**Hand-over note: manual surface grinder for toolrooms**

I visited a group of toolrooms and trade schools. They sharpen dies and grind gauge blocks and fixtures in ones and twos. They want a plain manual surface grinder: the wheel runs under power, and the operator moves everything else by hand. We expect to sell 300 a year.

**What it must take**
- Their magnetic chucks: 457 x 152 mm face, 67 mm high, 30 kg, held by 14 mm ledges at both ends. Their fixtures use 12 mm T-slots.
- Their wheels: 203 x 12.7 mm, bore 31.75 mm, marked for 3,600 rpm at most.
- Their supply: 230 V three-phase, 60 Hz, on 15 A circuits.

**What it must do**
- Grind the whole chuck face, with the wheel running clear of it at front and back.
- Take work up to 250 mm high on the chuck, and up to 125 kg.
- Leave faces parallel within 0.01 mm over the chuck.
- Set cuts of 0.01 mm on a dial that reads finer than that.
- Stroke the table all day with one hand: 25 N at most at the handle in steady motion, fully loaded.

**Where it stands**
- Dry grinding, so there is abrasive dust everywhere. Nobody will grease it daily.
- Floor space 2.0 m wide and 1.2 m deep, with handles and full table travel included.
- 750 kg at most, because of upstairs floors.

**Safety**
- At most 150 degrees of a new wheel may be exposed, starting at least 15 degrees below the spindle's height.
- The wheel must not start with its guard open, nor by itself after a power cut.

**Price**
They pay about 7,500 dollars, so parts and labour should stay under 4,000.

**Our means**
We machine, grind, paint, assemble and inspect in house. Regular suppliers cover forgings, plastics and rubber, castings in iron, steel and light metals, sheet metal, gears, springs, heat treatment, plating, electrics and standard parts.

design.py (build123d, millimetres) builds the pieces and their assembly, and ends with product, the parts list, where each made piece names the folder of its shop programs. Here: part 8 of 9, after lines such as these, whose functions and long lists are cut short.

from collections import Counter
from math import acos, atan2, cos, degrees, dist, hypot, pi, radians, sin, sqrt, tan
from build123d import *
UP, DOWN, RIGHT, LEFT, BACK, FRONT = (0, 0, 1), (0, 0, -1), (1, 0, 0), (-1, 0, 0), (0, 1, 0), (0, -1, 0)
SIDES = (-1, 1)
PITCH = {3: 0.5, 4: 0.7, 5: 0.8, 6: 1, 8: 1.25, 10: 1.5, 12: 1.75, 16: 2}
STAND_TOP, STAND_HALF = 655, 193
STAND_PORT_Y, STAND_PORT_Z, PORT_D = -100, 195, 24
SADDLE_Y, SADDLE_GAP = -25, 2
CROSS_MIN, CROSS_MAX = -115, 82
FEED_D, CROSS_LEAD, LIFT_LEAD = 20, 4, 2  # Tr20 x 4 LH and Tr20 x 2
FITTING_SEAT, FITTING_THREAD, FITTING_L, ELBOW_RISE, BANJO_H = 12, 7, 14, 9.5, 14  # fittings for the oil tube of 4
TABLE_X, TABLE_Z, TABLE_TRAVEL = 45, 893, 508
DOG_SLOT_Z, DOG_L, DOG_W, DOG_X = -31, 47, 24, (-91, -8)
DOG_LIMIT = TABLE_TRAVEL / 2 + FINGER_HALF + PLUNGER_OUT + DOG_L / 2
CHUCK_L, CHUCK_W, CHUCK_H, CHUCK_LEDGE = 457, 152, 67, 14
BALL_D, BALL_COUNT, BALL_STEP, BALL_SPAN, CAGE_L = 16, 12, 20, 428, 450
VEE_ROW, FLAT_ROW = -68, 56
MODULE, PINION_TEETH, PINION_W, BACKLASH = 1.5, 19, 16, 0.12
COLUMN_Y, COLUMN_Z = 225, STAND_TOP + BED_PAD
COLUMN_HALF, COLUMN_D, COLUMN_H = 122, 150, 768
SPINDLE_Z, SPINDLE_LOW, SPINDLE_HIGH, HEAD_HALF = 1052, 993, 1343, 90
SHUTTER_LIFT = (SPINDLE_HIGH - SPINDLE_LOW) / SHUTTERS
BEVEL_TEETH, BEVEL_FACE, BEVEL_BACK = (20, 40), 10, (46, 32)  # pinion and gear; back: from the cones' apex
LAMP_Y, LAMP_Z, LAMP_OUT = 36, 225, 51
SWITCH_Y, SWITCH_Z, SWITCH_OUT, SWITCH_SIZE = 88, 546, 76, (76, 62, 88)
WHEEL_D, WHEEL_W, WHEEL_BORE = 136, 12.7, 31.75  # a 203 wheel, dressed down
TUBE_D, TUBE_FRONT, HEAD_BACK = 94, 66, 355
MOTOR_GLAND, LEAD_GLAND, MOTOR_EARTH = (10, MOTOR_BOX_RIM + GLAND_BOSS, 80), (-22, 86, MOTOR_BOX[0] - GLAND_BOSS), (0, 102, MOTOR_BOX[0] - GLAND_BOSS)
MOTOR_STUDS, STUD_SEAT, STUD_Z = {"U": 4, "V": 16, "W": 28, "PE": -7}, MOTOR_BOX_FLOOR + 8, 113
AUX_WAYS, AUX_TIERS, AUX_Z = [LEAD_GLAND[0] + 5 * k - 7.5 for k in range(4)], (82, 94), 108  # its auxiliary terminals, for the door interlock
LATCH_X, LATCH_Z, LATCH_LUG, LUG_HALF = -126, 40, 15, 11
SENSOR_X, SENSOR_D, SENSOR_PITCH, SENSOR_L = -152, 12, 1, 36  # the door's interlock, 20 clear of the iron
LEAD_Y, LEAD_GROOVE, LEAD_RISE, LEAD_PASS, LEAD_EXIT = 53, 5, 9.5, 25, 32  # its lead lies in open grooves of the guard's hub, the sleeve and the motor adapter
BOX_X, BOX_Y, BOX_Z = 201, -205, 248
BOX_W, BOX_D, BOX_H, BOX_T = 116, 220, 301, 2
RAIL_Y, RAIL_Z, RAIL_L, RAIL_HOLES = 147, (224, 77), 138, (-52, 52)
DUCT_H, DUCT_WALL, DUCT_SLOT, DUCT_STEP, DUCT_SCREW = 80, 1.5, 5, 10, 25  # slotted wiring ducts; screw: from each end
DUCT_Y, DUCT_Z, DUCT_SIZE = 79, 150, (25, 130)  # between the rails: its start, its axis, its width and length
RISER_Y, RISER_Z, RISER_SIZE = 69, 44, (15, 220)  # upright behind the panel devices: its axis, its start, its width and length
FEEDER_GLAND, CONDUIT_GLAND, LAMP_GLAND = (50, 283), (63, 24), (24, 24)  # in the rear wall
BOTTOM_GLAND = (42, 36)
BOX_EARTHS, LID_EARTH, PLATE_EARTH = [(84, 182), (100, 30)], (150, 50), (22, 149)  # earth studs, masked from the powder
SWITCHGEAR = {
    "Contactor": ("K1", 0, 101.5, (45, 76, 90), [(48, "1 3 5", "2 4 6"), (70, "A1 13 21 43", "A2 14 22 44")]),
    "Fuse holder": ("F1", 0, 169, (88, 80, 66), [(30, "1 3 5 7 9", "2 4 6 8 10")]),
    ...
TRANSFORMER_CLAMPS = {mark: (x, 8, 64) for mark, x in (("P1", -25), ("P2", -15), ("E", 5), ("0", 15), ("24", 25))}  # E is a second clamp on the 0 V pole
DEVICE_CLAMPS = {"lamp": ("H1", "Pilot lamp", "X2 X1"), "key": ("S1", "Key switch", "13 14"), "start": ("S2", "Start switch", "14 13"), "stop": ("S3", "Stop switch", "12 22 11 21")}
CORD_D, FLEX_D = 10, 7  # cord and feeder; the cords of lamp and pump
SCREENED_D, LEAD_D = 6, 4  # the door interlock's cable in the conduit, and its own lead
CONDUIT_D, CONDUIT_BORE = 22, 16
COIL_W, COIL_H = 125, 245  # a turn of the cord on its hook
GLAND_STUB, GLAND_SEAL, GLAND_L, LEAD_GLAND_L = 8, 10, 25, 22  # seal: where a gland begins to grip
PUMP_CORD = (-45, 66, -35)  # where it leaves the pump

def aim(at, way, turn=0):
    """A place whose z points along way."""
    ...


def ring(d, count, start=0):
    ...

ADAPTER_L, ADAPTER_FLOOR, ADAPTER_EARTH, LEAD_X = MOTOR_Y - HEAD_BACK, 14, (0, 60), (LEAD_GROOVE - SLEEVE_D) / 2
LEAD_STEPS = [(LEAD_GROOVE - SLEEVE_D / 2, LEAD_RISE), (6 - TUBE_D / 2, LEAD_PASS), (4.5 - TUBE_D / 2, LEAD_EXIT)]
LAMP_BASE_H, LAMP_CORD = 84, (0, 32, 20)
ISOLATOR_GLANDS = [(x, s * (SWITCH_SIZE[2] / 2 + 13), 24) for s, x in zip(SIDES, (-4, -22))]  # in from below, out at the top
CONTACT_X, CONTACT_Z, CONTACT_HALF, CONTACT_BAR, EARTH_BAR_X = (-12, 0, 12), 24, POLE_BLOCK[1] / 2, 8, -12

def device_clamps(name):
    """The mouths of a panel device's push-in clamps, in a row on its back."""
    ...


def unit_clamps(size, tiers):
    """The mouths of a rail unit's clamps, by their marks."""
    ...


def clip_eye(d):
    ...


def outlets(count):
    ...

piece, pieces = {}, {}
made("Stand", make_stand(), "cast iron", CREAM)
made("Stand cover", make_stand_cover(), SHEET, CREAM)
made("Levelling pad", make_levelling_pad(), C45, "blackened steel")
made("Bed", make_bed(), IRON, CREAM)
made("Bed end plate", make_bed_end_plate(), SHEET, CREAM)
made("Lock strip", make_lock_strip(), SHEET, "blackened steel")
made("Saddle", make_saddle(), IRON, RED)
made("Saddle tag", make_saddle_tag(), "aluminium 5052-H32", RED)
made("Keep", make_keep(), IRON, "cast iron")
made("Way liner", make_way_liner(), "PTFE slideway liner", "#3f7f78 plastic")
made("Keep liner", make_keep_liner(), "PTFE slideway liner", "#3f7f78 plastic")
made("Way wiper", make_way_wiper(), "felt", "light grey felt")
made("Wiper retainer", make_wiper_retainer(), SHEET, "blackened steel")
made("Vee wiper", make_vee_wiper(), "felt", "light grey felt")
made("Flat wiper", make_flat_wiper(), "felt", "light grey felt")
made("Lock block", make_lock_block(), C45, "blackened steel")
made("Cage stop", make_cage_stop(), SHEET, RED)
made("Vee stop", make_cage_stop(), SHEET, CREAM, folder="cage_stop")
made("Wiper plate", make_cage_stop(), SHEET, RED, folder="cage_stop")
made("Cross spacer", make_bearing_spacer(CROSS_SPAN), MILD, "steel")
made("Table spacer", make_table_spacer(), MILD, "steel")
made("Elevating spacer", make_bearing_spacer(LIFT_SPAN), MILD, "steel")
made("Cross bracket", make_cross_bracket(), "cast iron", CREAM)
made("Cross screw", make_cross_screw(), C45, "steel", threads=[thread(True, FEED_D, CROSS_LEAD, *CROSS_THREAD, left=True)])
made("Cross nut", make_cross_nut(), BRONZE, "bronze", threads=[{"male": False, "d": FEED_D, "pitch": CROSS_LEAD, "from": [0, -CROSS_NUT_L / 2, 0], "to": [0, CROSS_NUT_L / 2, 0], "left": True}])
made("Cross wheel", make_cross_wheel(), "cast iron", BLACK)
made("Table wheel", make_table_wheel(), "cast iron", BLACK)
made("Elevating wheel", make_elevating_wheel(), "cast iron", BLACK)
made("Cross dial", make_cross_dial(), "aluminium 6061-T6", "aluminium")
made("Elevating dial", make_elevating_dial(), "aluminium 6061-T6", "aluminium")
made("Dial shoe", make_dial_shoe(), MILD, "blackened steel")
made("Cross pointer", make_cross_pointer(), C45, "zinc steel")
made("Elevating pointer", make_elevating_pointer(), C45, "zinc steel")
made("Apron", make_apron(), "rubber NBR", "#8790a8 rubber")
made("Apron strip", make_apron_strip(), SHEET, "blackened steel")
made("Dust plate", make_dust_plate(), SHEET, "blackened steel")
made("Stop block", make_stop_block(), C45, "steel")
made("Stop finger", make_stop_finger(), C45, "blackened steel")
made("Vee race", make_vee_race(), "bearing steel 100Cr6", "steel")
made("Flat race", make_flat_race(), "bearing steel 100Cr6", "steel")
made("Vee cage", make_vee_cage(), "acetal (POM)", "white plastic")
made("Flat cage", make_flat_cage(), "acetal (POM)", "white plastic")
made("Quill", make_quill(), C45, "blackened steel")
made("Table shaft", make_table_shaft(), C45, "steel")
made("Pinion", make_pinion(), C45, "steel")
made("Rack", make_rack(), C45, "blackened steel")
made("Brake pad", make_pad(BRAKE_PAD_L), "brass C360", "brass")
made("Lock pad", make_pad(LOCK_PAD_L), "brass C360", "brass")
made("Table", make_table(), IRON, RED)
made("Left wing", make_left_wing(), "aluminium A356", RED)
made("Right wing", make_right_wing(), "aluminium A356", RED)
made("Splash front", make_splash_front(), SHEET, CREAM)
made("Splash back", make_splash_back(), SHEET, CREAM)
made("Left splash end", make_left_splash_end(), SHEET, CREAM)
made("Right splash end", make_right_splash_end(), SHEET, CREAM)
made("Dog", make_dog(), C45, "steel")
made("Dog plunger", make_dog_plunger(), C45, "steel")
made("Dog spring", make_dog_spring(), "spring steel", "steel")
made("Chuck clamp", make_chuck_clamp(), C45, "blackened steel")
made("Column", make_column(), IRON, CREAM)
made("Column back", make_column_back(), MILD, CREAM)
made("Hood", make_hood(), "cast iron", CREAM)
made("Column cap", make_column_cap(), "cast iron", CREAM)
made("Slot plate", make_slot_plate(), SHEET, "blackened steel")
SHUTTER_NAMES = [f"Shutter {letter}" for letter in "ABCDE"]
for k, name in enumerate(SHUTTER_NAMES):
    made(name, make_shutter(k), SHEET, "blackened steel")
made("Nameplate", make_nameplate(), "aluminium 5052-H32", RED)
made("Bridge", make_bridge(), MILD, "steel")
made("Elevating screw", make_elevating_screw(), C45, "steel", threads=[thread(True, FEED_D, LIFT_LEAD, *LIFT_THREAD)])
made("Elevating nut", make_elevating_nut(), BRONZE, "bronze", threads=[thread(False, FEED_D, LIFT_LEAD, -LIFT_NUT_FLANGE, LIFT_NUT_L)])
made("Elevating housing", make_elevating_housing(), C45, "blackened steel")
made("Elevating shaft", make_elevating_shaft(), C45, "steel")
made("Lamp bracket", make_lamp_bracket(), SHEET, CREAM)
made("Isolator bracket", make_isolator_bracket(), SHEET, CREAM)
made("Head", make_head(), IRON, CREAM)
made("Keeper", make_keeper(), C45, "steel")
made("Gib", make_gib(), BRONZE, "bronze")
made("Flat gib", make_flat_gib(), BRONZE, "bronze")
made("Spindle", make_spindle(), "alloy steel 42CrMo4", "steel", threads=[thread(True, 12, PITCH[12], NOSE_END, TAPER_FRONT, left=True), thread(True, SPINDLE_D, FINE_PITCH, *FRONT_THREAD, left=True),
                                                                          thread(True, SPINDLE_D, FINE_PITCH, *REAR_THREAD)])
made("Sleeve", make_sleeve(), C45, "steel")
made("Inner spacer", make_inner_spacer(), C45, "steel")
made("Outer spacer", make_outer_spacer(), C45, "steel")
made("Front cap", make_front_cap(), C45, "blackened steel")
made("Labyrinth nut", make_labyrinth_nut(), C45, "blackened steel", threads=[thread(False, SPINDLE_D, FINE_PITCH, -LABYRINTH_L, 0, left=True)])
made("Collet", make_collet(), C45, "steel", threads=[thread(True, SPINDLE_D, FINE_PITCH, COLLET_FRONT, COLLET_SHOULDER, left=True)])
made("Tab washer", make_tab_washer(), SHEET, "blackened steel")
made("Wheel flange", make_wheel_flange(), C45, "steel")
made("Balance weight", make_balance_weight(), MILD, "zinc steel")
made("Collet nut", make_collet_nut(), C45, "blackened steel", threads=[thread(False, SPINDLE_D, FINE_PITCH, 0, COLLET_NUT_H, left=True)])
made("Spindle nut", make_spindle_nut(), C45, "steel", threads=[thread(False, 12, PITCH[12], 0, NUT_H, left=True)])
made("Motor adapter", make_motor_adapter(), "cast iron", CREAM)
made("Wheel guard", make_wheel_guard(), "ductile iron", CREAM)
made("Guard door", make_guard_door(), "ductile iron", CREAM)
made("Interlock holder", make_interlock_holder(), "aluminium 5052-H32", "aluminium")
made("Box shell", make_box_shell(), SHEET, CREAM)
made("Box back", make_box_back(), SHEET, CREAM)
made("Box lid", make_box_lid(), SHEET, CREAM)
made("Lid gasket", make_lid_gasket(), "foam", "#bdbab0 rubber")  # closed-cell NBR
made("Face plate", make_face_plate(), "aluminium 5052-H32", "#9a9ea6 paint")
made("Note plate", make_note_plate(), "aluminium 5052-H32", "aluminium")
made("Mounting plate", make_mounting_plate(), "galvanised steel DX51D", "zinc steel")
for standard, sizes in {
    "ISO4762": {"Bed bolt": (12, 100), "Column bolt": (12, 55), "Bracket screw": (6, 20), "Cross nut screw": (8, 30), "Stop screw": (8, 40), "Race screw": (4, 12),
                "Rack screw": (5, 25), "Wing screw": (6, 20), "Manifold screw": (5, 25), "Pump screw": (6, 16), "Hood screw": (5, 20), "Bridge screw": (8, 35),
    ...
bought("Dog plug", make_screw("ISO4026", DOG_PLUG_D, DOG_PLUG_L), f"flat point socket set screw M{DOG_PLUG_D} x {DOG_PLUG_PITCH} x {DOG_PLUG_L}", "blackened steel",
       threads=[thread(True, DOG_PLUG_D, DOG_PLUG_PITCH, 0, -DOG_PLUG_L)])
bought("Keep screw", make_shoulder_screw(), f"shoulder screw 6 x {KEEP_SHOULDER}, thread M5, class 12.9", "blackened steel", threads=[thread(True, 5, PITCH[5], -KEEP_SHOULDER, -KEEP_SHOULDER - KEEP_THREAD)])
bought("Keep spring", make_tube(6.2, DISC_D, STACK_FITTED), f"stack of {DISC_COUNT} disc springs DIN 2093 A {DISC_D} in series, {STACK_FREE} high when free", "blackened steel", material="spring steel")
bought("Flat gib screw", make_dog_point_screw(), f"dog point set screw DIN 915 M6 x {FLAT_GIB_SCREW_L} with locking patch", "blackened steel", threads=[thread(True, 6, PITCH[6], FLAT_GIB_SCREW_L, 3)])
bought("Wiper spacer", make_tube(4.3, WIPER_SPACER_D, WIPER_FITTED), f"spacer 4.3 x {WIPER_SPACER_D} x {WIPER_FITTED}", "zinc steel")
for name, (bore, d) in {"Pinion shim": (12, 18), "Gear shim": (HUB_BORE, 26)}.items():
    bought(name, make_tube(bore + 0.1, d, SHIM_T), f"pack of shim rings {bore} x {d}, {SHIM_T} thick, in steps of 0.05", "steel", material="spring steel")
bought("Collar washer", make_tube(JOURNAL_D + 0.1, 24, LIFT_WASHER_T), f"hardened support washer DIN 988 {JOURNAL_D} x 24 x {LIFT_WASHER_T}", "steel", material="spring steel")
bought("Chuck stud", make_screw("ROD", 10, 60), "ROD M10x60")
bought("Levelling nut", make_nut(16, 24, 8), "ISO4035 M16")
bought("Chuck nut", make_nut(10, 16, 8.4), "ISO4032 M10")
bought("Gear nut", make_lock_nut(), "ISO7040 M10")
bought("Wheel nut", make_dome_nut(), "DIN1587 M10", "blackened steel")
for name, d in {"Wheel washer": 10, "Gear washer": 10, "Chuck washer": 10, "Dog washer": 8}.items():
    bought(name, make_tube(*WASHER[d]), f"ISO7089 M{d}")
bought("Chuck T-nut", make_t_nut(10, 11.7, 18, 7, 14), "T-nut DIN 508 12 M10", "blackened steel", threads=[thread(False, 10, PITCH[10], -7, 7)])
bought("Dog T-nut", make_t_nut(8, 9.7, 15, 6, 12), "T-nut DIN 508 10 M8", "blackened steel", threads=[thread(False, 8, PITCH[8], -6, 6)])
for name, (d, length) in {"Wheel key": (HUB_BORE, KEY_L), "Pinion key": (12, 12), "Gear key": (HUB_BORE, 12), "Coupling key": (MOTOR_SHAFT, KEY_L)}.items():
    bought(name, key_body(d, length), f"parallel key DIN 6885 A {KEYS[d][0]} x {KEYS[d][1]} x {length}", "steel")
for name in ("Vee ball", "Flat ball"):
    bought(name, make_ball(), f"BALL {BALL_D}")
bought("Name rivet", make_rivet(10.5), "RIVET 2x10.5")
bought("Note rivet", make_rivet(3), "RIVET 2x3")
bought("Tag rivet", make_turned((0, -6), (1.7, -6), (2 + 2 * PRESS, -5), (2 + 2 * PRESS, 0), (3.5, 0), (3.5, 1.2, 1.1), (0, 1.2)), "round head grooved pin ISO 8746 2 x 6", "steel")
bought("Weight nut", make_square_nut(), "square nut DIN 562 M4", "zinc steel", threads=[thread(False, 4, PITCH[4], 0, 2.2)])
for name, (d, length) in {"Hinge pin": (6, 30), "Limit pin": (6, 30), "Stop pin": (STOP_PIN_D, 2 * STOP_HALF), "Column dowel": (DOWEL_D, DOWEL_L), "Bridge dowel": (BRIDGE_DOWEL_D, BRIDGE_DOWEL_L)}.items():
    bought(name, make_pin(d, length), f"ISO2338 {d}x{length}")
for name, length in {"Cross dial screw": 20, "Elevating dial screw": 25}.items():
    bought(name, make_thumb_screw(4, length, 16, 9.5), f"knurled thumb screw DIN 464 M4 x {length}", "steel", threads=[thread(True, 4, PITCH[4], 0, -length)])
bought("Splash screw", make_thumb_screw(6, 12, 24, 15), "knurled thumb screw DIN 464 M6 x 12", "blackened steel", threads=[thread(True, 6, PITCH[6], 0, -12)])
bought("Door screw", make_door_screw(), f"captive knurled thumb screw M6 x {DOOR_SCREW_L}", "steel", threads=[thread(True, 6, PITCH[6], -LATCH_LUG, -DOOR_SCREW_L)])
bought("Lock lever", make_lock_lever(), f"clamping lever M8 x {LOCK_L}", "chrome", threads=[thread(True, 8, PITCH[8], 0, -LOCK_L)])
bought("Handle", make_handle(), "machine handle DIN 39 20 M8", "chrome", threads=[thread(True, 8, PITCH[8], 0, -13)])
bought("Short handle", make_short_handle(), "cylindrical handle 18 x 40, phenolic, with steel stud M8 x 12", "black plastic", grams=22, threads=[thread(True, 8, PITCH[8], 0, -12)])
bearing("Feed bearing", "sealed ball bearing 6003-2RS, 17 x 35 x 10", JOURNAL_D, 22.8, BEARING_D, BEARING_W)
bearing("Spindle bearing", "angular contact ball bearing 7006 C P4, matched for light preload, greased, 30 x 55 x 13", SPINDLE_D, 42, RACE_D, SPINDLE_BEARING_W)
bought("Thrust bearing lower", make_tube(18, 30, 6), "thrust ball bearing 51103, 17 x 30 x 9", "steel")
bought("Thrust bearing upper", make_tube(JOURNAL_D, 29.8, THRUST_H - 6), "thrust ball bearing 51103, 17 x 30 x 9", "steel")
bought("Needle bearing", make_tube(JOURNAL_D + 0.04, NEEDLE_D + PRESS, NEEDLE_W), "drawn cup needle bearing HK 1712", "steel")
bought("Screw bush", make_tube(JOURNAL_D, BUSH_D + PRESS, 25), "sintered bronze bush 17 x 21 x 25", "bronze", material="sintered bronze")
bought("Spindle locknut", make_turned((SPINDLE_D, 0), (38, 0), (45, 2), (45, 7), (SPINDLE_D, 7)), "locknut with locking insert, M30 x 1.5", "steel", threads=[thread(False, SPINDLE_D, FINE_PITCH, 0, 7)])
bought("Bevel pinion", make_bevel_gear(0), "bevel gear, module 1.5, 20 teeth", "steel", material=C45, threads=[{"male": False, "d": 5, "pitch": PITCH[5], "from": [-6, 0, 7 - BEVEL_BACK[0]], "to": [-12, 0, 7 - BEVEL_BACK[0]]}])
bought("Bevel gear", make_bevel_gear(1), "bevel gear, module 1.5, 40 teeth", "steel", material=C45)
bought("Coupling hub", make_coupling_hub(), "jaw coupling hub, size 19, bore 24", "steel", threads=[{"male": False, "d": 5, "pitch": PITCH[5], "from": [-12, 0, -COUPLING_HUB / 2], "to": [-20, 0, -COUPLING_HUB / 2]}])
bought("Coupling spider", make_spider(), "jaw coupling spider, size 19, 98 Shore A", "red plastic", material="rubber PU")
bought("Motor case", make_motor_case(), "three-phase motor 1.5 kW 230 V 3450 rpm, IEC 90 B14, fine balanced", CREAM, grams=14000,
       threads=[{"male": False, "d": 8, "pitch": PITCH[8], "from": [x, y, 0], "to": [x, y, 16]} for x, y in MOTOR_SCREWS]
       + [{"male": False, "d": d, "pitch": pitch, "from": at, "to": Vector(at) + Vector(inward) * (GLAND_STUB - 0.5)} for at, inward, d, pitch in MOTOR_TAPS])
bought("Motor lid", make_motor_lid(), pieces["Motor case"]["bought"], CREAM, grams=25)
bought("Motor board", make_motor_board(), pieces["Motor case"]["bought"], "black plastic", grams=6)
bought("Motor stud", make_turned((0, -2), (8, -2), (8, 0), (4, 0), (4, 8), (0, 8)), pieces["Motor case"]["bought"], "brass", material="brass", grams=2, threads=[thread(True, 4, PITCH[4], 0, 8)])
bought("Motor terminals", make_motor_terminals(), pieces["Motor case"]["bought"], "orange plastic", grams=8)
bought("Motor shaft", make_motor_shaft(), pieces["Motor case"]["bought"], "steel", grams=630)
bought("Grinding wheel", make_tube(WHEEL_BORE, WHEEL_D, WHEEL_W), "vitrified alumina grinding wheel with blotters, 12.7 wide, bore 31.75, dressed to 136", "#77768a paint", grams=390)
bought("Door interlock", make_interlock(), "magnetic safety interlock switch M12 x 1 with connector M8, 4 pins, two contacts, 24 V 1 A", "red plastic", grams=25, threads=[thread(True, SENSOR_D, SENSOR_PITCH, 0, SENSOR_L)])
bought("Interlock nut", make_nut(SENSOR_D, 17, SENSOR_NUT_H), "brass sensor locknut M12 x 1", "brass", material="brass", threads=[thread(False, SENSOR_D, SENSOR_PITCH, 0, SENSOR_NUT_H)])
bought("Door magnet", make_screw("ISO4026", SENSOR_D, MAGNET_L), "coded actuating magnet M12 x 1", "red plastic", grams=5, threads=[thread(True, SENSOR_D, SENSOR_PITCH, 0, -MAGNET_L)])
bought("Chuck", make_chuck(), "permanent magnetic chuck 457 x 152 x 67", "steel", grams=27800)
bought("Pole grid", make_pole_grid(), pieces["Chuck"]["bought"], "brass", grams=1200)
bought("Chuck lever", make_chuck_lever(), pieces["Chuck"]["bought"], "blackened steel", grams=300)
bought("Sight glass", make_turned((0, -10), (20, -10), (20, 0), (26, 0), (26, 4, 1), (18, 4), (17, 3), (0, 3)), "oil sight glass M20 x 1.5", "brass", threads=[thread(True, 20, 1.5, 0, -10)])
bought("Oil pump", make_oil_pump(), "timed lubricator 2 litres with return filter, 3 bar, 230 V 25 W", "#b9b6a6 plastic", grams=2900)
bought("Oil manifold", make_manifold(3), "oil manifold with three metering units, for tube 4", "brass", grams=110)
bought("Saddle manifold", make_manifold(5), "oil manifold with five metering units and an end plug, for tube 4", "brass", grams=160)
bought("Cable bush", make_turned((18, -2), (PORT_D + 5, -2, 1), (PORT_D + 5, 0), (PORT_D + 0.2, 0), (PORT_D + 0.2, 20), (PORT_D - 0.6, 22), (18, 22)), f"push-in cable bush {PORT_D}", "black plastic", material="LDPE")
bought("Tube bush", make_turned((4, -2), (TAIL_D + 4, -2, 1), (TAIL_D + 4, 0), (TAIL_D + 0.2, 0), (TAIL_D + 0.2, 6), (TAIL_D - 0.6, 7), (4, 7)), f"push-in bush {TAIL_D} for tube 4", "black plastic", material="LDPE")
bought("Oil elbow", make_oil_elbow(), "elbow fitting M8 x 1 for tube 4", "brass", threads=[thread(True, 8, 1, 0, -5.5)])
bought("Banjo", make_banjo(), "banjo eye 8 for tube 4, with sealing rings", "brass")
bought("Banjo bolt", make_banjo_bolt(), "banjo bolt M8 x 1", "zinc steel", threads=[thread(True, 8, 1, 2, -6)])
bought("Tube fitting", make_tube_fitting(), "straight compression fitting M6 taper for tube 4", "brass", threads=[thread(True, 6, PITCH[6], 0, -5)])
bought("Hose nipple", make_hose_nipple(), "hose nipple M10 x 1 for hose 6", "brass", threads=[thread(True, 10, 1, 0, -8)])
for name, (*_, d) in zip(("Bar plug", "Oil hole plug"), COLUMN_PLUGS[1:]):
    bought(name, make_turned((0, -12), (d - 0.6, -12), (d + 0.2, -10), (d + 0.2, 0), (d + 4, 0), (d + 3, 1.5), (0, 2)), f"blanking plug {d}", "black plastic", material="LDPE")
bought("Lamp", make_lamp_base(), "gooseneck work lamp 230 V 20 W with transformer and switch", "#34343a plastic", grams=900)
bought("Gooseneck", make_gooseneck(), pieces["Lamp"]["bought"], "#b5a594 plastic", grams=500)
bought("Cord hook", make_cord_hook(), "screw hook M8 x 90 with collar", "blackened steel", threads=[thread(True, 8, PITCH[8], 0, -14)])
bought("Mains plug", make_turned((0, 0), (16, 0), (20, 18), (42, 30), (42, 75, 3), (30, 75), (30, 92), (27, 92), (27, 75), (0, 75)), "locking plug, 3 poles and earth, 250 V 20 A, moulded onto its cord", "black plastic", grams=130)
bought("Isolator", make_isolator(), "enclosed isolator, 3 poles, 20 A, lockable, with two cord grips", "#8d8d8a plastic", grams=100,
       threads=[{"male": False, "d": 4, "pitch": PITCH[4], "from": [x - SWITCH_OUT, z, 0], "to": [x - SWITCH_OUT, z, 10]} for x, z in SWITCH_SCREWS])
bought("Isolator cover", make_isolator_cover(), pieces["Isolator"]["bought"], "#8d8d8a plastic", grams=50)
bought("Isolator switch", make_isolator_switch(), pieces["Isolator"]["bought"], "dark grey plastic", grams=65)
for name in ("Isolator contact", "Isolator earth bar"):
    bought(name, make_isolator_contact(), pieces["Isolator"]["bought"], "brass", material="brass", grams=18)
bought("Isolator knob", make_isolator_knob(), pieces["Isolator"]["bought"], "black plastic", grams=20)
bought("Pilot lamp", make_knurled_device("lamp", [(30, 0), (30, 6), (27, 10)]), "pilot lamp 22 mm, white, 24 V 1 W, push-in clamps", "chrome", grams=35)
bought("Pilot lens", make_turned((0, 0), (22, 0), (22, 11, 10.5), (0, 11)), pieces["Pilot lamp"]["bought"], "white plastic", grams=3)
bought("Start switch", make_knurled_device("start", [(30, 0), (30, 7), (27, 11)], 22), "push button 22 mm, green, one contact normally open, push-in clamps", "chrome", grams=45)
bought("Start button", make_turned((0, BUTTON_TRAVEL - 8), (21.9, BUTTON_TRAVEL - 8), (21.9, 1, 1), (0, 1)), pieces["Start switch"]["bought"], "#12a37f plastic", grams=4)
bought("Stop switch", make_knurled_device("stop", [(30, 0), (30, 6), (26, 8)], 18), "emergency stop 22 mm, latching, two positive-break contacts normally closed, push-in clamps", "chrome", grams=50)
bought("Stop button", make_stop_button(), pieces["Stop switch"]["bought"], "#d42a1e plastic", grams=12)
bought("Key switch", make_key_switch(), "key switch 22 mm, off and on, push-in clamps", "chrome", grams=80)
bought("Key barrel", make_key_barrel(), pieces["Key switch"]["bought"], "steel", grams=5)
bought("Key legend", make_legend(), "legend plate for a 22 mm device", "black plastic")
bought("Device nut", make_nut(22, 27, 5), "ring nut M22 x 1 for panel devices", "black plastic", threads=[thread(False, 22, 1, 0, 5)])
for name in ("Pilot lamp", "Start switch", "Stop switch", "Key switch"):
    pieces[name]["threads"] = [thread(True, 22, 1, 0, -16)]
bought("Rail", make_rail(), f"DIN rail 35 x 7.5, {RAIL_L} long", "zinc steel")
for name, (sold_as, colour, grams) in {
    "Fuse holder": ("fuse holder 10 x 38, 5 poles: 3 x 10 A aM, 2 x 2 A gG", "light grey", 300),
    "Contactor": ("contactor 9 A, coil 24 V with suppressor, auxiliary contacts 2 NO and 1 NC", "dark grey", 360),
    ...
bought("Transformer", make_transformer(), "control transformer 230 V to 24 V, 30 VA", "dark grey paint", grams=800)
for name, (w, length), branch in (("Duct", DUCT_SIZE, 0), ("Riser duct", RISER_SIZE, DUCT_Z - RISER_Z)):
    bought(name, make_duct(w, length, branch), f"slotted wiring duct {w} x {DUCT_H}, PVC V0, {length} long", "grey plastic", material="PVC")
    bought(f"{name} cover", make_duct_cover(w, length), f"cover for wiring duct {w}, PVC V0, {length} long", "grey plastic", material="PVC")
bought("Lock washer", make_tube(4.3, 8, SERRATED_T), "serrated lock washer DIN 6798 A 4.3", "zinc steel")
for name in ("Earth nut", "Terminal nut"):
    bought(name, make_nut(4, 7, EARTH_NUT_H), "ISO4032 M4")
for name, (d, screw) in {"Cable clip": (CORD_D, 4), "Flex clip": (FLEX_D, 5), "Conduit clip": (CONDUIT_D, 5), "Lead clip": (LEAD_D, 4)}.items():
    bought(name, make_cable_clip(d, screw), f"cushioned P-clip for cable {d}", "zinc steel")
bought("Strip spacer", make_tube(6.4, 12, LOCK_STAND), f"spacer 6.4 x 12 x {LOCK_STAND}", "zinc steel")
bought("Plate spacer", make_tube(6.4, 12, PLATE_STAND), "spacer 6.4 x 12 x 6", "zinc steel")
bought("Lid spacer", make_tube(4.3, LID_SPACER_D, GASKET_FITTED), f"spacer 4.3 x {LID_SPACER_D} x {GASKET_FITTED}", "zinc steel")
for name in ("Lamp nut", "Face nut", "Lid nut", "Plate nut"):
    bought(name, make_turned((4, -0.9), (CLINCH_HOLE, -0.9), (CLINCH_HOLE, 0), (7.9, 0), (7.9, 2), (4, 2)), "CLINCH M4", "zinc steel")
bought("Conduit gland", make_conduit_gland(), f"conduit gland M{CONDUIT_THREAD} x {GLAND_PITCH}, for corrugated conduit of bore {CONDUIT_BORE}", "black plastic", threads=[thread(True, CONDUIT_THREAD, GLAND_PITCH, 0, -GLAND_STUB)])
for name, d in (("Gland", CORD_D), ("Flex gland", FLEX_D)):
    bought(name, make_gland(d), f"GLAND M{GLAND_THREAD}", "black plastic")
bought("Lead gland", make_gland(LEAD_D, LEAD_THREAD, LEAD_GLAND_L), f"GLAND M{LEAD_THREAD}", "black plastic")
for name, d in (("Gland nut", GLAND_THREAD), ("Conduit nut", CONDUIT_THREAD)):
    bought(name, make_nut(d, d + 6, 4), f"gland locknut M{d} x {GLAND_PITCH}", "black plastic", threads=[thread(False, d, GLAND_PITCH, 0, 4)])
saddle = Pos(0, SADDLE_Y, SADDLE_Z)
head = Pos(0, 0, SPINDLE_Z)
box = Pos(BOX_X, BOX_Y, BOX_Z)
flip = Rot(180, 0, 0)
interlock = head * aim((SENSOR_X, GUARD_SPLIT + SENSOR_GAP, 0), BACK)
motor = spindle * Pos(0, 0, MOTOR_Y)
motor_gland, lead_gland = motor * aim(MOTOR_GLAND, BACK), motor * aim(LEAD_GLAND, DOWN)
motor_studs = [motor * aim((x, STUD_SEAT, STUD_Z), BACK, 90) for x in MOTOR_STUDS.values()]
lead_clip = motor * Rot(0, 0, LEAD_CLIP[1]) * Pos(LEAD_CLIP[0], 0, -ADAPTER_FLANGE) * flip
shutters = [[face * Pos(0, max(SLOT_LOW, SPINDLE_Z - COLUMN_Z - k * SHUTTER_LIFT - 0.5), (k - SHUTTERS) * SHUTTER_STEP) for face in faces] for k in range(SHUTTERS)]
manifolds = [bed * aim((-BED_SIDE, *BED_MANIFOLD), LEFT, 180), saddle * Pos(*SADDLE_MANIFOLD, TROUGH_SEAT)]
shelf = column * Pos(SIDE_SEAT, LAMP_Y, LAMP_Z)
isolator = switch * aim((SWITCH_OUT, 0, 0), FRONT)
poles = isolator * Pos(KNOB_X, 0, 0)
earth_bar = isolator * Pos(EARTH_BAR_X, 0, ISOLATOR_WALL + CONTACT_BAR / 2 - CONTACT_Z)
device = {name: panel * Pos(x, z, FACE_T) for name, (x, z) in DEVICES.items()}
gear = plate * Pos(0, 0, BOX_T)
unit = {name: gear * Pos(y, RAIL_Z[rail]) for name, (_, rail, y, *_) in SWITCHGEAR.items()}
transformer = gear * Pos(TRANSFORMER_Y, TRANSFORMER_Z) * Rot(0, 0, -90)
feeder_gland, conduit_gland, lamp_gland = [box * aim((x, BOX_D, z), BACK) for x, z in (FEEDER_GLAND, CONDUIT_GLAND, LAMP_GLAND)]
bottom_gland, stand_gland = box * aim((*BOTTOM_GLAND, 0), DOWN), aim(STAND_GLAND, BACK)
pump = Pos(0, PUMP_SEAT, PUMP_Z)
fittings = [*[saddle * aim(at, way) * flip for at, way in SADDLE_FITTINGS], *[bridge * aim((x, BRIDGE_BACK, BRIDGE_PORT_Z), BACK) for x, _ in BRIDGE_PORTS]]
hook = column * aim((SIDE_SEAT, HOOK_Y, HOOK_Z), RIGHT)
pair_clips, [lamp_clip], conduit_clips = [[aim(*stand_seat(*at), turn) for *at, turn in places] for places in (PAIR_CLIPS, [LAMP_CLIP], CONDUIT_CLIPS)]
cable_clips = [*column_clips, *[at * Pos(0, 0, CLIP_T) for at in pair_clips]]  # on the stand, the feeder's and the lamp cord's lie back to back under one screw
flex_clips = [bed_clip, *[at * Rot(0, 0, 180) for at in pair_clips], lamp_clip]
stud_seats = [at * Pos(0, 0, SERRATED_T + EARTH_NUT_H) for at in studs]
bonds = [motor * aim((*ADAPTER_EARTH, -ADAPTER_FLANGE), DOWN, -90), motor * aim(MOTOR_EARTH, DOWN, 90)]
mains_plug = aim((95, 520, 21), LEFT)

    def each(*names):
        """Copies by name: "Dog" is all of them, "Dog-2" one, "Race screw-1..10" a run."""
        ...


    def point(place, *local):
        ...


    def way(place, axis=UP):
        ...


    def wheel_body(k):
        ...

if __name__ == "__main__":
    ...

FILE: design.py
    def cable(d, finish, leaves, points, arrives, bodies=()):
        """Runs smoothly through points; the first of them lie on bodies, the rest on the frame."""
        ways = [leaves, *[(Vector(*b) - Vector(*a)).normalized() for a, b in zip(points, points[2:])], arrives]
        return {"d": d, "finish": finish, "through": [[body, list(at), list(heading)] for body, at, heading in zip([*bodies, *["frame"] * len(points)], points, ways)]}

    def oil_tube(outlet, fitting, *over):
        """From a metering unit of the saddle's manifold, through points of the saddle, into a fitting."""
        points = [point(manifolds[1], outlets(5)[outlet], 25, 8), *[point(saddle, *at) for at in over], point(fittings[fitting], 0, 0, FITTING_L)]
        return cable(4, "brass", BACK, points, way(fittings[fitting], DOWN), ["saddle"] * len(points))

    def led(place, *points):
        return [point(place, *at) for at in points]

    def wire_end(copy, by, place, **more):
        """The wire leaves along the place's z."""
        return {"on": copy, "by": by, "at": point(place), "out": way(place), **more}

    def ring_end(copy, seat, **more):
        return {"on": copy, "by": "ring M4", "at": point(seat), "out": way(seat, RIGHT), "row": way(seat), **more}

    def jacket_end(place, *at, body="frame"):
        return {"by": "strip", "at": point(place, *at), "along": way(place), "body": body}

    def run(*via, **more):
        """Ends and holds in turn, with the free lengths between them and the points where the fitter leads the cable."""
        return [("runs", {"via": list(via), **more})]

    def dressed(*via, **more):
        return run(*via, dressed=True, **more)

    def wire(net, start, end, kind, amps=0, pin=1):
        return [("wires", [net, f"{start}.{pin}", f"{end}.1", kind, 0 if net == "PE" else amps])]

    def jacket(kind, d, start, end, cores, amps):
        listed = [[net, str(pin), str(pin), colour, 0 if net == "PE" else amps] for pin, (net, colour) in enumerate(cores, 1)]
        return [("cables", {"kind": kind, "d": d, "from": start, "to": end, "cores": listed})]

    def tails(start, mm2, cores, amps, ways):
        """Where a jacket ends, each core goes on over its points to its clamp."""
        return [item for pin, ((net, colour), via) in enumerate(zip(cores, ways), 1) for item in dressed(start, *via) + wire(net, start, via[-1], f"{mm2} mm2 {colour}", amps, pin)]

    def harness(name, after, *parts):
        listed = {kind: [item for part in parts for key, item in part if key == kind] for kind in ("runs", "wires", "cables")}
        stations = [at for laid in listed["runs"] for at in laid["via"] if isinstance(at, str)]
        return {"name": name, "after": after, "ends": {at: ends[at] for at in stations if at in ends}, "holds": {at: holds[at] for at in stations if at in holds}, **listed}

    def into_duct(name, lane=0, drop=0):
        """On the mounting plate: from a clamp through the nearest slot, or round the riser's open end, onto a lane of its duct."""
        if name in earth_ways:
            return earth_ways[name]
        (y, z, high), out = point(gear.inverse(), *ends[name]["at"]), ends[name]["out"][2]
        if not out:
            return [(RISER_Y + lane, z, high + (DUCT_H / 2 - high) / 6)]
        if (z - DUCT_Z) * out > 0:
            level = RAIL_Z[out < 0] + out * (52 + (y - RISER_Y) / 4)
            return [(y, level, high), (RISER_Y - abs(lane), level, high - drop)]
        slot = min(range(DUCT_Y + DUCT_STEP // 2, DUCT_Y + DUCT_SIZE[1], DUCT_STEP), key=lambda at: abs(at - y))
        return [(y, z + 8.5 * out, high), (slot, z + 15 * out, high - drop), (slot, DUCT_Z + lane, high - drop)]

    def ducted(k, net, start, end, kind, amps=0):
        """The k-th wire of the switchgear; each takes the next lane of the ducts."""
        near, far = [into_duct(name, (0, 2.5, -2.5)[k % 3], 2.5 * (k % 2)) for name in (start, end)]
        (y0, z0, _), (y1, z1, high) = sorted((near[-1], far[-1]))
        if y0 < DUCT_Y < y1:
            near = [*near, (y0, z1, high)]
        elif DUCT_Y < y0 and y1 - y0 <= DUCT_STEP:  # straight across
            near, far = [[*points[:-1], (points[-1][0], DUCT_Z - 7 * ends[name]["out"][2], points[-1][2])] for name, points in ((start, near), (end, far))]
        points = led(gear, *near, *far[::-1])
        whole = sum(map(dist, [ends[start]["at"], *points], [*points, ends[end]["at"]]))
        lying = {"in": copy for copy, part in (("Duct-1", y1 - max(y0, DUCT_Y)), ("Riser duct-1", abs(z1 - z0))) if part > whole / 2}  # it is listed under a duct that holds most of it
        return dressed(start, *points, end, **lying) + wire(net, start, end, kind, amps)

    def from_below(name, z):
        """A field wire comes in under the lower rail and turns up into its clamp."""
        return [[*ends[name]["at"][:2], BOX_Z + z], name]

    def in_isolator(side):
        """The ways of three cores and the earth from a cord grip to the isolator's clamps."""
        s, (grip, _, high) = SIDES[side], ISOLATOR_GLANDS[side]
        for mark, apart in zip(ISOLATOR_CLAMPS[side], (0, 3, -3, 0)):
            x, _, z = point(isolator.inverse(), *ends[f"Q1:{mark}"]["at"])
            bend = min(8, 0.45 * hypot(x - grip, z - high))
            near, far = s * (ISOLATOR_STRIP - bend), s * (CONTACT_HALF + 5 + bend)
            between = [((grip + x) / 2, near, high + apart)] if x - grip > 4 * bend else []
            if mark == "PEa":  # a spare loop, so that the earth lets go last if the cord is torn out
                between = [(grip, near, high + EARTH_LOOP), (grip - EARTH_LOOP, near, high + EARTH_LOOP)]
            yield [*led(isolator, (grip, near, high), *between, (x, far, z)), f"Q1:{mark}"]

    ISOLATOR_CLAMPS, ISOLATOR_STRIP, EARTH_LOOP = (("1", "3", "5", "PEa"), ("2", "4", "6", "PEb")), SWITCH_SIZE[2] / 2 - 5, 21
    UNDER_SHUTTERS = LEAD_STEPS[1][0] - LEAD_D / 2 - 0.2
    IN_PLACE, BOLTED_IN = {"fitted_in_place": True}, {"after": "Box bolt-1"}

    ends = {
        "plug": wire_end("Mains plug-1", "mould", mains_plug * flip),
        **{f"Q1:{mark}": wire_end(copy, "ferrule", at * aim((0, s * CONTACT_HALF, CONTACT_Z), (0, s, 0))) for s, marks in zip(SIDES, ISOLATOR_CLAMPS)
           for mark, copy, at in zip(marks, each("Isolator contact", "Isolator earth bar"), [*[poles * Pos(x, 0, 0) for x in CONTACT_X], earth_bar])},
        **{f"{sign}:{mark}": wire_end(f"{name}-1", "ferrule", unit[name] * aim(at, BACK if at[1] > 0 else FRONT))
           for name, (sign, _, _, size, tiers) in SWITCHGEAR.items() for mark, at in unit_clamps(size, tiers).items()},
        **{f"T1:{mark}": wire_end("Transformer-1", "ferrule", transformer * aim(at, BACK)) for mark, at in TRANSFORMER_CLAMPS.items()},
        **{f"{sign}:{mark}": wire_end(f"{kind}-1", "ferrule", device[name] * aim(at, DOWN), **BOLTED_IN) for name, (sign, kind, _) in DEVICE_CLAMPS.items() for mark, at in device_clamps(name).items()},
        **{f"M1:{mark}": ring_end(copy, at, **IN_PLACE) for mark, copy, at in zip(MOTOR_STUDS, each("Motor stud"), motor_studs)},
        **{f"X2:{k}{side}": wire_end("Motor terminals-1", "ferrule", motor * aim((x, y, AUX_Z), DOWN)) for k, x in enumerate(AUX_WAYS, 1) for side, y in zip("ab", AUX_TIERS)},
        "B1": wire_end("Door interlock-1", "M8 4", interlock * Pos(0, 0, SENSOR_L), row=list(RIGHT), after="Guard screw-1"),
        "E1": wire_end("Lamp-1", "lead", shelf * Pos(LAMP_OUT, 0, 0) * aim(LAMP_CORD, BACK)),
        "M2": wire_end("Oil pump-1", "lead", pump * aim(PUMP_CORD, LEFT) * Pos(0, 0, GLAND_L)),
        "box earth": ring_end("Earth nut-1", stud_seats[0], **BOLTED_IN),
        **{name: ring_end(copy, at) for name, copy, at in zip(("strap earth", "plate earth", "lid earth", "head earth", "motor earth"),
                                                              each("Earth nut-2..4", "Motor adapter", "Motor case"), [*stud_seats[1:], *bonds])},
        **{name: jacket_end(isolator * aim((x, s * ISOLATOR_STRIP, z), BACK)) for name, s, (x, _, z) in zip(("cord end", "feeder start"), SIDES, ISOLATOR_GLANDS)},
        "feeder end": jacket_end(feeder_gland, 0, 0, -16),
        "lamp end": jacket_end(lamp_gland, 0, 0, -66),
        "pump end": jacket_end(bottom_gland, 0, 0, -12),
        "screened start": jacket_end(motor_gland, 0, 0, -11, body="head"),
        "screened end": jacket_end(conduit_gland, 0, 0, -44),
        "lead end": jacket_end(lead_gland, 0, 0, -16, body="head"),
    }
    holds = {
        **{f"{name} {k}": {"by": f"{kind}-{k}", "at": point(at, *clip_eye(d)), "along": way(at, BACK), "after": f"{kind}-{k}"}
           for name, kind, d, places in (("feeder clip", "Cable clip", CORD_D, cable_clips), ("lamp clip", "Flex clip", FLEX_D, flex_clips),
                                         ("conduit clip", "Conduit clip", CONDUIT_D, conduit_clips), ("lead clip", "Lead clip", LEAD_D, [lead_clip])) for k, at in enumerate(places, 1)},
        **{f"{name} gland": {"by": copy, "at": point(at, 0, 0, GLAND_SEAL + 7), "along": way(at)}
           for name, copy, at in (("feeder", "Gland-1", feeder_gland), ("lamp", "Flex gland-1", lamp_gland), ("pump", "Flex gland-2", bottom_gland), ("stand", "Flex gland-3", stand_gland),
                                  ("conduit", "Conduit gland-1", conduit_gland), ("motor", "Conduit gland-2", motor_gland), ("lead", "Lead gland-1", lead_gland))},
        **{f"{name} grip": {"by": "Isolator-1", "at": point(isolator, x, y - 6 * s, z), "along": list(UP)} for name, s, (x, y, z) in zip(("cord", "feeder"), SIDES, ISOLATOR_GLANDS)},
        # Beads of neutral silicone keep the lead down in its groove, clear of the head's bore and the shutters' edges, and keep the grit out
        **{f"{name} bead": {"by": "glue", "on": copy, "at": point(head, x, y, 0), "along": list(BACK)}
           for name, copy, x, y in (("front", "Sleeve-1", LEAD_X, TUBE_FRONT + 16), ("rear", "Sleeve-1", LEAD_X, HEAD_BACK - 20), ("shutter", "Motor adapter-1", UNDER_SHUTTERS, COLUMN_Y + COLUMN_D - 2))},
    }
    earth_ways = {"plate earth": [(42, PLATE_EARTH[1], 6), (56, PLATE_EARTH[1], 14), (DUCT_Y + 5, PLATE_EARTH[1], 14)], "box earth": [(BOX_D - 7, DUCT_Z, 74)]}

    THREE_PHASE, TWO_PHASE = ("brown", "black", "grey", "green-yellow"), ("brown", "blue", "green-yellow")
    CORD_CORES, FEEDER_CORES = [list(zip((*nets, "PE"), THREE_PHASE)) for nets in (("L1", "L2", "L3"), ("1L1", "1L2", "1L3"))]
    LAMP_CORES, PUMP_CORES = [list(zip((net, "4L2", "PE"), TWO_PHASE)) for net in ("4L1", "PUMP")]
    DOOR_CORES = [("DOOR1", "brown"), ("S12", "white"), ("DOOR2", "blue"), ("S22", "black")]  # pins 1 to 4 of an M8 plug, IEC 61076-2-104
    POWER, AUXILIARY, CONTROL, EARTH = "1.5 mm2 black", "0.75 mm2 black", "0.75 mm2 red", "1.5 mm2 green-yellow"  # the colours of EN 60204-1
    # Net, from, to, wire, amps. Two wires on one clamp share a twin ferrule; a terminal's clamp and an earth point take one wire each
    PANEL_WIRES = [
        *[(f"2L{k}", f"F1:{2 * k}", f"K1:{2 * k - 1}", POWER, 5.8) for k in (1, 2, 3)],
        *[(f"3L{k}", f"K1:{2 * k}", f"F2:{2 * k - 1}", POWER, 5.8) for k in (1, 2, 3)],
        ("4L1", "F1:8", "T1:P1", AUXILIARY, 0.4), ("4L1", "F1:8", "X1:4a", AUXILIARY, 0.1), ("PUMP", "K1:44", "X1:1a", AUXILIARY, 0.2), ("4L1", "T1:P1", "K1:43", AUXILIARY, 0.2),
        ("4L2", "F1:10", "X1:5a", AUXILIARY, 0.1), ("4L2", "F1:10", "T1:P2", AUXILIARY, 0.4), ("4L2", "T1:P2", "X1:2a", AUXILIARY, 0.2),
        ("SEC", "T1:24", "F3:1", CONTROL, 0.6), ("24V", "F3:2", "S1:13", CONTROL, 0.6), ("24V", "S1:13", "H1:X1", CONTROL, 0.2), ("24V", "H1:X1", "K2:A1", CONTROL, 0.15),
        ("0V", "T1:0", "K2:A2", CONTROL, 0.15), ("0V", "T1:0", "K1:A2", CONTROL, 0.45), ("0V", "K1:A2", "H1:X2", CONTROL, 0.05),
        *[(net, start, end, CONTROL, 0.4) for net, start, end in (("KEY", "S1:14", "S2:13"), ("KEY", "S2:13", "K1:13"), ("RUN", "S2:14", "K1:14"), ("RUN", "K1:14", "F2:95"),
                                                                  ("READY", "F2:96", "K2:13"), ("COIL", "K2:14", "K1:A1"))],
        *[(net, start, end, CONTROL, 0.03) for net, start, end in (("S11", "K2:S11", "S3:11"), ("DOOR1", "S3:12", "X1:7a"), ("S12", "X1:8a", "K2:S12"),
                                                                   ("S21", "K2:S21", "S3:21"), ("DOOR2", "S3:22", "X1:9a"), ("S22", "X1:10a", "K2:S22"),
                                                                   ("S33", "K2:S33", "K1:22"), ("S34", "K1:21", "K2:S34"))],
        ("PE", "X1:6a", "plate earth", EARTH), ("PE", "X1:11a", "T1:E", EARTH), ("PE", "X1:12a", "box earth", EARTH),
    ]

    def coiled(turns):
        """The cord hangs on its hook in four turns, each leaning further out than the one before."""
        drop, across = COIL_H / 2 * (1 - cos(2 * pi * turns)), COIL_W / 2 * sin(2 * pi * turns)
        return point(hook, 8 + across + drop / 10, CORD_D + 4 - drop, 20 + (CORD_D + 1) * turns + across / 3 + drop * (2 + turns) / 16)

    on_flange = holds["lead clip 1"]["at"][1]
    to_fuses = [[[*ends[name]["at"][:2], BOX_Z + FEEDER_GLAND[1] + rise], name] for name, rise in (("F1:1", 3.5), ("F1:3", 0), ("F1:5", -3.5))]
    to_earth = [*led(gear, (180, 288, 16), (RISER_Y + 4, 284, 16), (RISER_Y + 4, DUCT_Z - 3, 16), *into_duct("X1:3a", -3)[::-1]), "X1:3a"]
    # The motor's four wires lie round the screened cable in the mouths of the conduit
    upper_mouth = led(motor_gland, *[(u, v, -GLAND_STUB) for u, v in ring(CONDUIT_BORE - 6, 4, 45)])
    lower_mouth = led(box * Pos(CONDUIT_GLAND[0], BOX_D, CONDUIT_GLAND[1]), *[(u, 3.5, v) for turn in (225, 180, 135, 270) for u, v in ring(CONDUIT_BORE - 6, 1, turn)])
    to_overload = [[at, *from_below(f"F2:{2 * k}", at[2] - BOX_Z)] for k, at in enumerate(lower_mouth[:3], 1)]
    to_terminal = [lower_mouth[3], Vector(lower_mouth[3]) + (0, -20, -1), *from_below("X1:12b", 15)]

    harnesses = [
        harness("Head bond", "Motor screw-1",
                dressed("head earth", *led(motor, (0, 82, -12), (0, 79, MOTOR_EARTH[2] - 2)), "motor earth"), wire("PE", "head earth", "motor earth", "4 mm2 green-yellow")),
        harness("Interlock lead", "Lead clip-1",
                dressed("B1", *led(head, (SENSOR_X, LEAD_Y, 0), (LEAD_X, LEAD_Y, 0)), "front bead", "rear bead",
                        *led(head, (LEAD_X + 0.3, HEAD_BACK + 1.8, 0), (UNDER_SHUTTERS, HEAD_BACK + 10.2, 0)), "shutter bead", *led(head, (UNDER_SHUTTERS, on_flange, 0), (-74.5, on_flange, -7)), "lead clip 1",
                        *led(head, (-45, on_flange, -70), (LEAD_GLAND[0], on_flange, -LEAD_GLAND[1])), "lead gland", "lead end"),
                jacket("4x0.25 PUR cable", LEAD_D, "B1", "lead end", DOOR_CORES, 0.03),
                tails("lead end", 0.25, DOOR_CORES, 0.03, [[f"X2:{k}a"] for k in (1, 2, 3, 4)])),
        harness("Switchgear", "Overload relay-1", *[ducted(k, *row) for k, row in enumerate(PANEL_WIRES)]),
        harness("Pump cord", "Box bolt-1",
                run("M2", 80, "stand gland", 880, (-60, 250, 450), (80, -60, 210), (STAND_HALF - 10, STAND_PORT_Y, STAND_PORT_Z), (235, -125, 190), "pump gland", 29, "pump end"),
                jacket("3x0.75 rubber cable", FLEX_D, "M2", "pump end", PUMP_CORES, 0.2),
                tails("pump end", 0.75, PUMP_CORES, 0.2, [[point(box, *BOTTOM_GLAND, 28 - 3 * k), *from_below(f"X1:{k}b", 36 - 3 * k)] for k in (1, 2, 3)])),
        harness("Lamp cord", "Box bolt-1",
                run("E1", 320, (160, 322, 975), (138, 350, 890), (136, 382, 800), "lamp clip 1", 125, "lamp clip 2", 180, (191, 381, 572),
                    "lamp clip 3", 124, "lamp clip 4", 152, "lamp clip 5", 160, "lamp gland", 83, "lamp end"),
                jacket("3x0.75 rubber cable", FLEX_D, "E1", "lamp end", LAMP_CORES, 0.1),
                tails("lamp end", 0.75, LAMP_CORES, 0.1, [from_below(f"X1:{k}b", 9 + 3 * k) for k in (4, 5, 6)])),
        harness("Feeder", "Box bolt-1",
                tails("feeder start", 1.5, FEEDER_CORES, 6.3, in_isolator(1)),
                run("feeder start", 12, "feeder grip", 255, (165, 330, 1405), (135, 386, 1360), "feeder clip 1", 216, "feeder clip 2", 216, "feeder clip 3", 215, (115, 397, 700),
                    "feeder clip 4", 170, (197, 380, 600), "feeder clip 5", 119, "feeder clip 6", 145, "feeder gland", 33, "feeder end"),
                jacket("4x1.5 rubber cable", CORD_D, "feeder start", "feeder end", FEEDER_CORES, 6.3),
                tails("feeder end", 1.5, FEEDER_CORES, 6.3, [*to_fuses, to_earth]),
                # two links feed the 2 A fuses
                *[dressed(start, *[Vector(ends[name]["at"]) + (0, 0, rise) for name in (start, end)], end) + wire(net, start, end, POWER, 0.5)
                  for net, start, end, rise in (("1L1", "F1:1", "F1:7", 29), ("1L2", "F1:3", "F1:9", 25))]),
        harness("Motor conduit", "Box bolt-1",
                run("motor gland", 660, (-25, 480, 800), (-130, 475, 740), (-110, 440, 660), (0, 405, 655), "conduit clip 1", 270, (180, 398, 548), (208, 365, 515),
                    "conduit clip 2", 170, "conduit clip 3", 168, "conduit gland", cover=f"conduit {CONDUIT_BORE}"),
                *[dressed(f"M1:{net}", point(motor, x, STUD_SEAT + 1, MOTOR_GLAND[2] + 8), mouth, "motor gland") + dressed("conduit gland", *via) + wire(net, f"M1:{net}", via[-1], f"{kind} flex", 5.8)
                  for (net, x), mouth, via, kind in zip(MOTOR_STUDS.items(), upper_mouth, [*to_overload, to_terminal], (POWER, POWER, POWER, EARTH))],
                dressed("screened start", "motor gland"), dressed("conduit gland", "screened end"),
                jacket("4x0.5 screened cable, 500 V", SCREENED_D, "screened start", "screened end", DOOR_CORES, 0.03),
                tails("screened start", 0.5, DOOR_CORES, 0.03, [[*led(motor, (MOTOR_GLAND[0], 99, MOTOR_GLAND[2]), (x, AUX_TIERS[1], 73 + 2 * k)), f"X2:{k}b"] for k, x in enumerate(AUX_WAYS, 1)]),
                # the screen is earthed at this end only, by a sleeved tail
                tails("screened end", 0.5, [*DOOR_CORES, ("PE", "grey")], 0.03, [from_below(f"X1:{k}b", 34) for k in range(7, 12)])),
        harness("Cord", "Mains plug-1",
                run("plug", 3800, (175, 522, 80), (200, 515, 300), (225, 470, 700), *[coiled(k / 8) for k in range(34, 1, -1)], (182, 368, 1090), (192, 305, 1190), "cord grip", 12, "cord end"),
                jacket("4x1.5 rubber cable", CORD_D, "plug", "cord end", CORD_CORES, 6.3),
                tails("cord end", 1.5, CORD_CORES, 6.3, in_isolator(0))),
        # Long enough to take the lid off and hold it beside the box
        harness("Lid strap", "Cover screw-1",
                run("strap earth", 300, *led(box, (106, 204, 110), (107, 170, 200), (107, 135, 130)), "lid earth"), wire("PE", "strap earth", "lid earth", "2.5 mm2 green-yellow flex")),
    ]

    TABLE_RATIO, CROSS_RATIO, LIFT_RATIO = pi * MODULE * PINION_TEETH / 360, CROSS_LEAD / 360, LIFT_LEAD / 360 * BEVEL_TEETH[0] / BEVEL_TEETH[1]
    TABLE_RANGE = [s * TABLE_TRAVEL / 2 - TABLE_X for s in SIDES]
    CROSS_RANGE = [CROSS_MIN - SADDLE_Y, CROSS_MAX - SADDLE_Y]
    HEAD_RANGE = [SPINDLE_LOW - SPINDLE_Z, SPINDLE_HIGH - SPINDLE_Z]
    DOGS_OUT = {name: s * DOG_LIMIT - x for name, s, x in zip(("left dog", "right dog"), SIDES, DOG_X)}
    TOUCH = TABLE_Z + CHUCK_H + WHEEL_D / 2 + 0.1 - SPINDLE_Z
    LATCH_TURN = 360 * LATCH_LUG / PITCH[6]
    PASSES = [((195, -40, TOUCH), 0.9), ((-285, -40, TOUCH), 1), ((-285, 15, TOUCH), 0.4), ((195, 15, TOUCH), 1), ((195, 70, TOUCH), 0.4), ((-285, 70, TOUCH), 1), ((0, 0, 230), 1.2)]
    ROLLING = {"Vee": (VEE_ROW, BALL_D / 2 / sqrt(2)), "Flat": (FLAT_ROW, BALL_D / 2)}  # place and rolling radius
    SHUTTER_JOINTS = [(f"{side} {name.lower()}", f"{name}-{n + 1}", shutters[k][n], k, n) for n, side in enumerate(("front", "rear")) for k, name in enumerate(SHUTTER_NAMES)]

    def shutter_range(place, k):
        return [SPINDLE_LOW - place.position.Z, SPINDLE_HIGH - k * SHUTTER_LIFT - place.position.Z]

    product = {
        "name": "Manual surface grinder, 6 x 18 inch",
        "yearly": 300,

        "pieces": pieces,
        "bodies": {
            "frame": each("Stand"),
            "cross wheel": each("Cross screw", "Cross spacer", "Cross wheel", "Handle-1", "Cross dial", "Dial shoe-1", "Cross dial screw") + wheel_body(1),
            "saddle": each("Saddle", "Sight glass", "Cross nut", "Cross nut screw", "Apron", "Apron strip", "Apron screw", "Dust plate", "Dust plate screw", "Stop block", "Stop screw",
                           "Stop finger", "Stop pin", "Quill", "Quill screw", "Quill plug", "Needle bearing", "Feed bearing outer-3..4", "Brake pad", "Lock pad", "Vee race-1", "Flat race-1", "Race screw-1..10", "Saddle manifold", "Manifold screw-3..4",
                           "Oil elbow-2", "Banjo", "Banjo bolt", "Tube fitting-1..5", "Way liner", "Way wiper", "Gallery plug", "Trough plug", "Lock block", "Lock block screw", "Cage stop", "Cage stop screw",
                           "Keep", "Keep liner", "Keep spring", "Keep screw", "Wiper spacer", "Wiper retainer", "Wiper screw", "Vee wiper", "Flat wiper", "Wiper plate", "Saddle tag", "Tag rivet"),
            "table brake": each("Lock lever-1"),
            "cross lock": each("Lock lever-2"),
            "table wheel": each("Table shaft", "Table spacer", "Table wheel", "Handle-2", "Pinion", "Pinion key-1", "Gear washer-1", "Gear nut-1") + wheel_body(2),
            **{f"{row.lower()} cage": each(f"{row} cage", f"{row} ball-2..{BALL_COUNT}") for row in ROLLING},
            **{f"{row.lower()} ball": each(f"{row} ball-1") for row in ROLLING},
            "table": each("Table", "Rack", "Rack screw", "Vee race-2", "Flat race-2", "Race screw-11..20", "Drain plug", "Limit pin", "Left wing", "Right wing", "Wing screw", "Splash front", "Splash back",
                          "Left splash end", "Right splash end", "Splash screw", "Chuck", "Pole grid", "Chuck clamp", "Chuck T-nut", "Chuck stud", "Chuck washer", "Chuck nut"),
            "chuck lever": each("Chuck lever"),
            **{name: each(f"Dog-{k}", f"Dog T-nut-{k}", f"Dog washer-{k}", f"Dog bolt-{k}", f"Dog plug-{k}", f"Dog spring-{k}") for k, name in enumerate(DOGS_OUT, 1)},
            **{f"{name} plunger": each(f"Dog plunger-{k}") for k, name in enumerate(DOGS_OUT, 1)},
            "elevating wheel": each("Elevating shaft", "Elevating spacer", "Elevating wheel", "Short handle", "Elevating dial", "Dial shoe-2", "Elevating dial screw",
                                    "Bevel pinion", "Pinion shim", "Pinion key-2", "Hub screw-3") + wheel_body(3),
            "elevating screw": each("Elevating screw", "Collar washer", "Gear shim", "Bevel gear", "Gear key", "Gear washer-2", "Gear nut-2", "Thrust bearing upper"),
            "head": each("Head", "Keeper", "Keeper screw", "Gib", "Gib set screw", "Gib screw", "Elevating nut", "Lift nut screw", "Sleeve", "Sleeve screw", "Spindle bearing outer", "Outer spacer", "Front cap",
                         "Front cap screw", "Motor adapter", "Adapter screw", "Motor case", "Motor screw", "Wheel guard", "Guard screw", "Guard bolt", "Hinge pin",
                         "Flat gib", "Flat gib screw", "Door interlock", "Interlock holder-1", "Holder screw-1..2", "Interlock nut-1..2", "Motor lid", "Motor board", "Motor terminals", "Motor stud",
                         "Conduit gland-2", "Lead gland", "Lead clip", "Clip screw-5", "Bond screw", "Lock washer-9..14", "Terminal nut-5..8"),
            "spindle": each("Spindle", "Spindle bearing inner", "Inner spacer", "Labyrinth nut", "Spindle locknut", "Coupling hub", "Coupling key", "Hub screw-1..2", "Coupling spider",
                            "Motor shaft", "Collet", "Grinding wheel", "Wheel flange", "Balance weight", "Weight screw", "Weight nut", "Tab washer", "Collet nut", "Spindle nut"),
            "guard door": each("Guard door", "Door magnet", "Interlock holder-2", "Holder screw-3..4", "Interlock nut-3..4"),
            "door screw": each("Door screw"),
            **{name: [copy] for name, copy, *_ in SHUTTER_JOINTS},
            "isolator": each("Isolator knob"),
            "key": each("Key barrel"),
            "start": each("Start button"),
            "stop": each("Stop button"),
        },
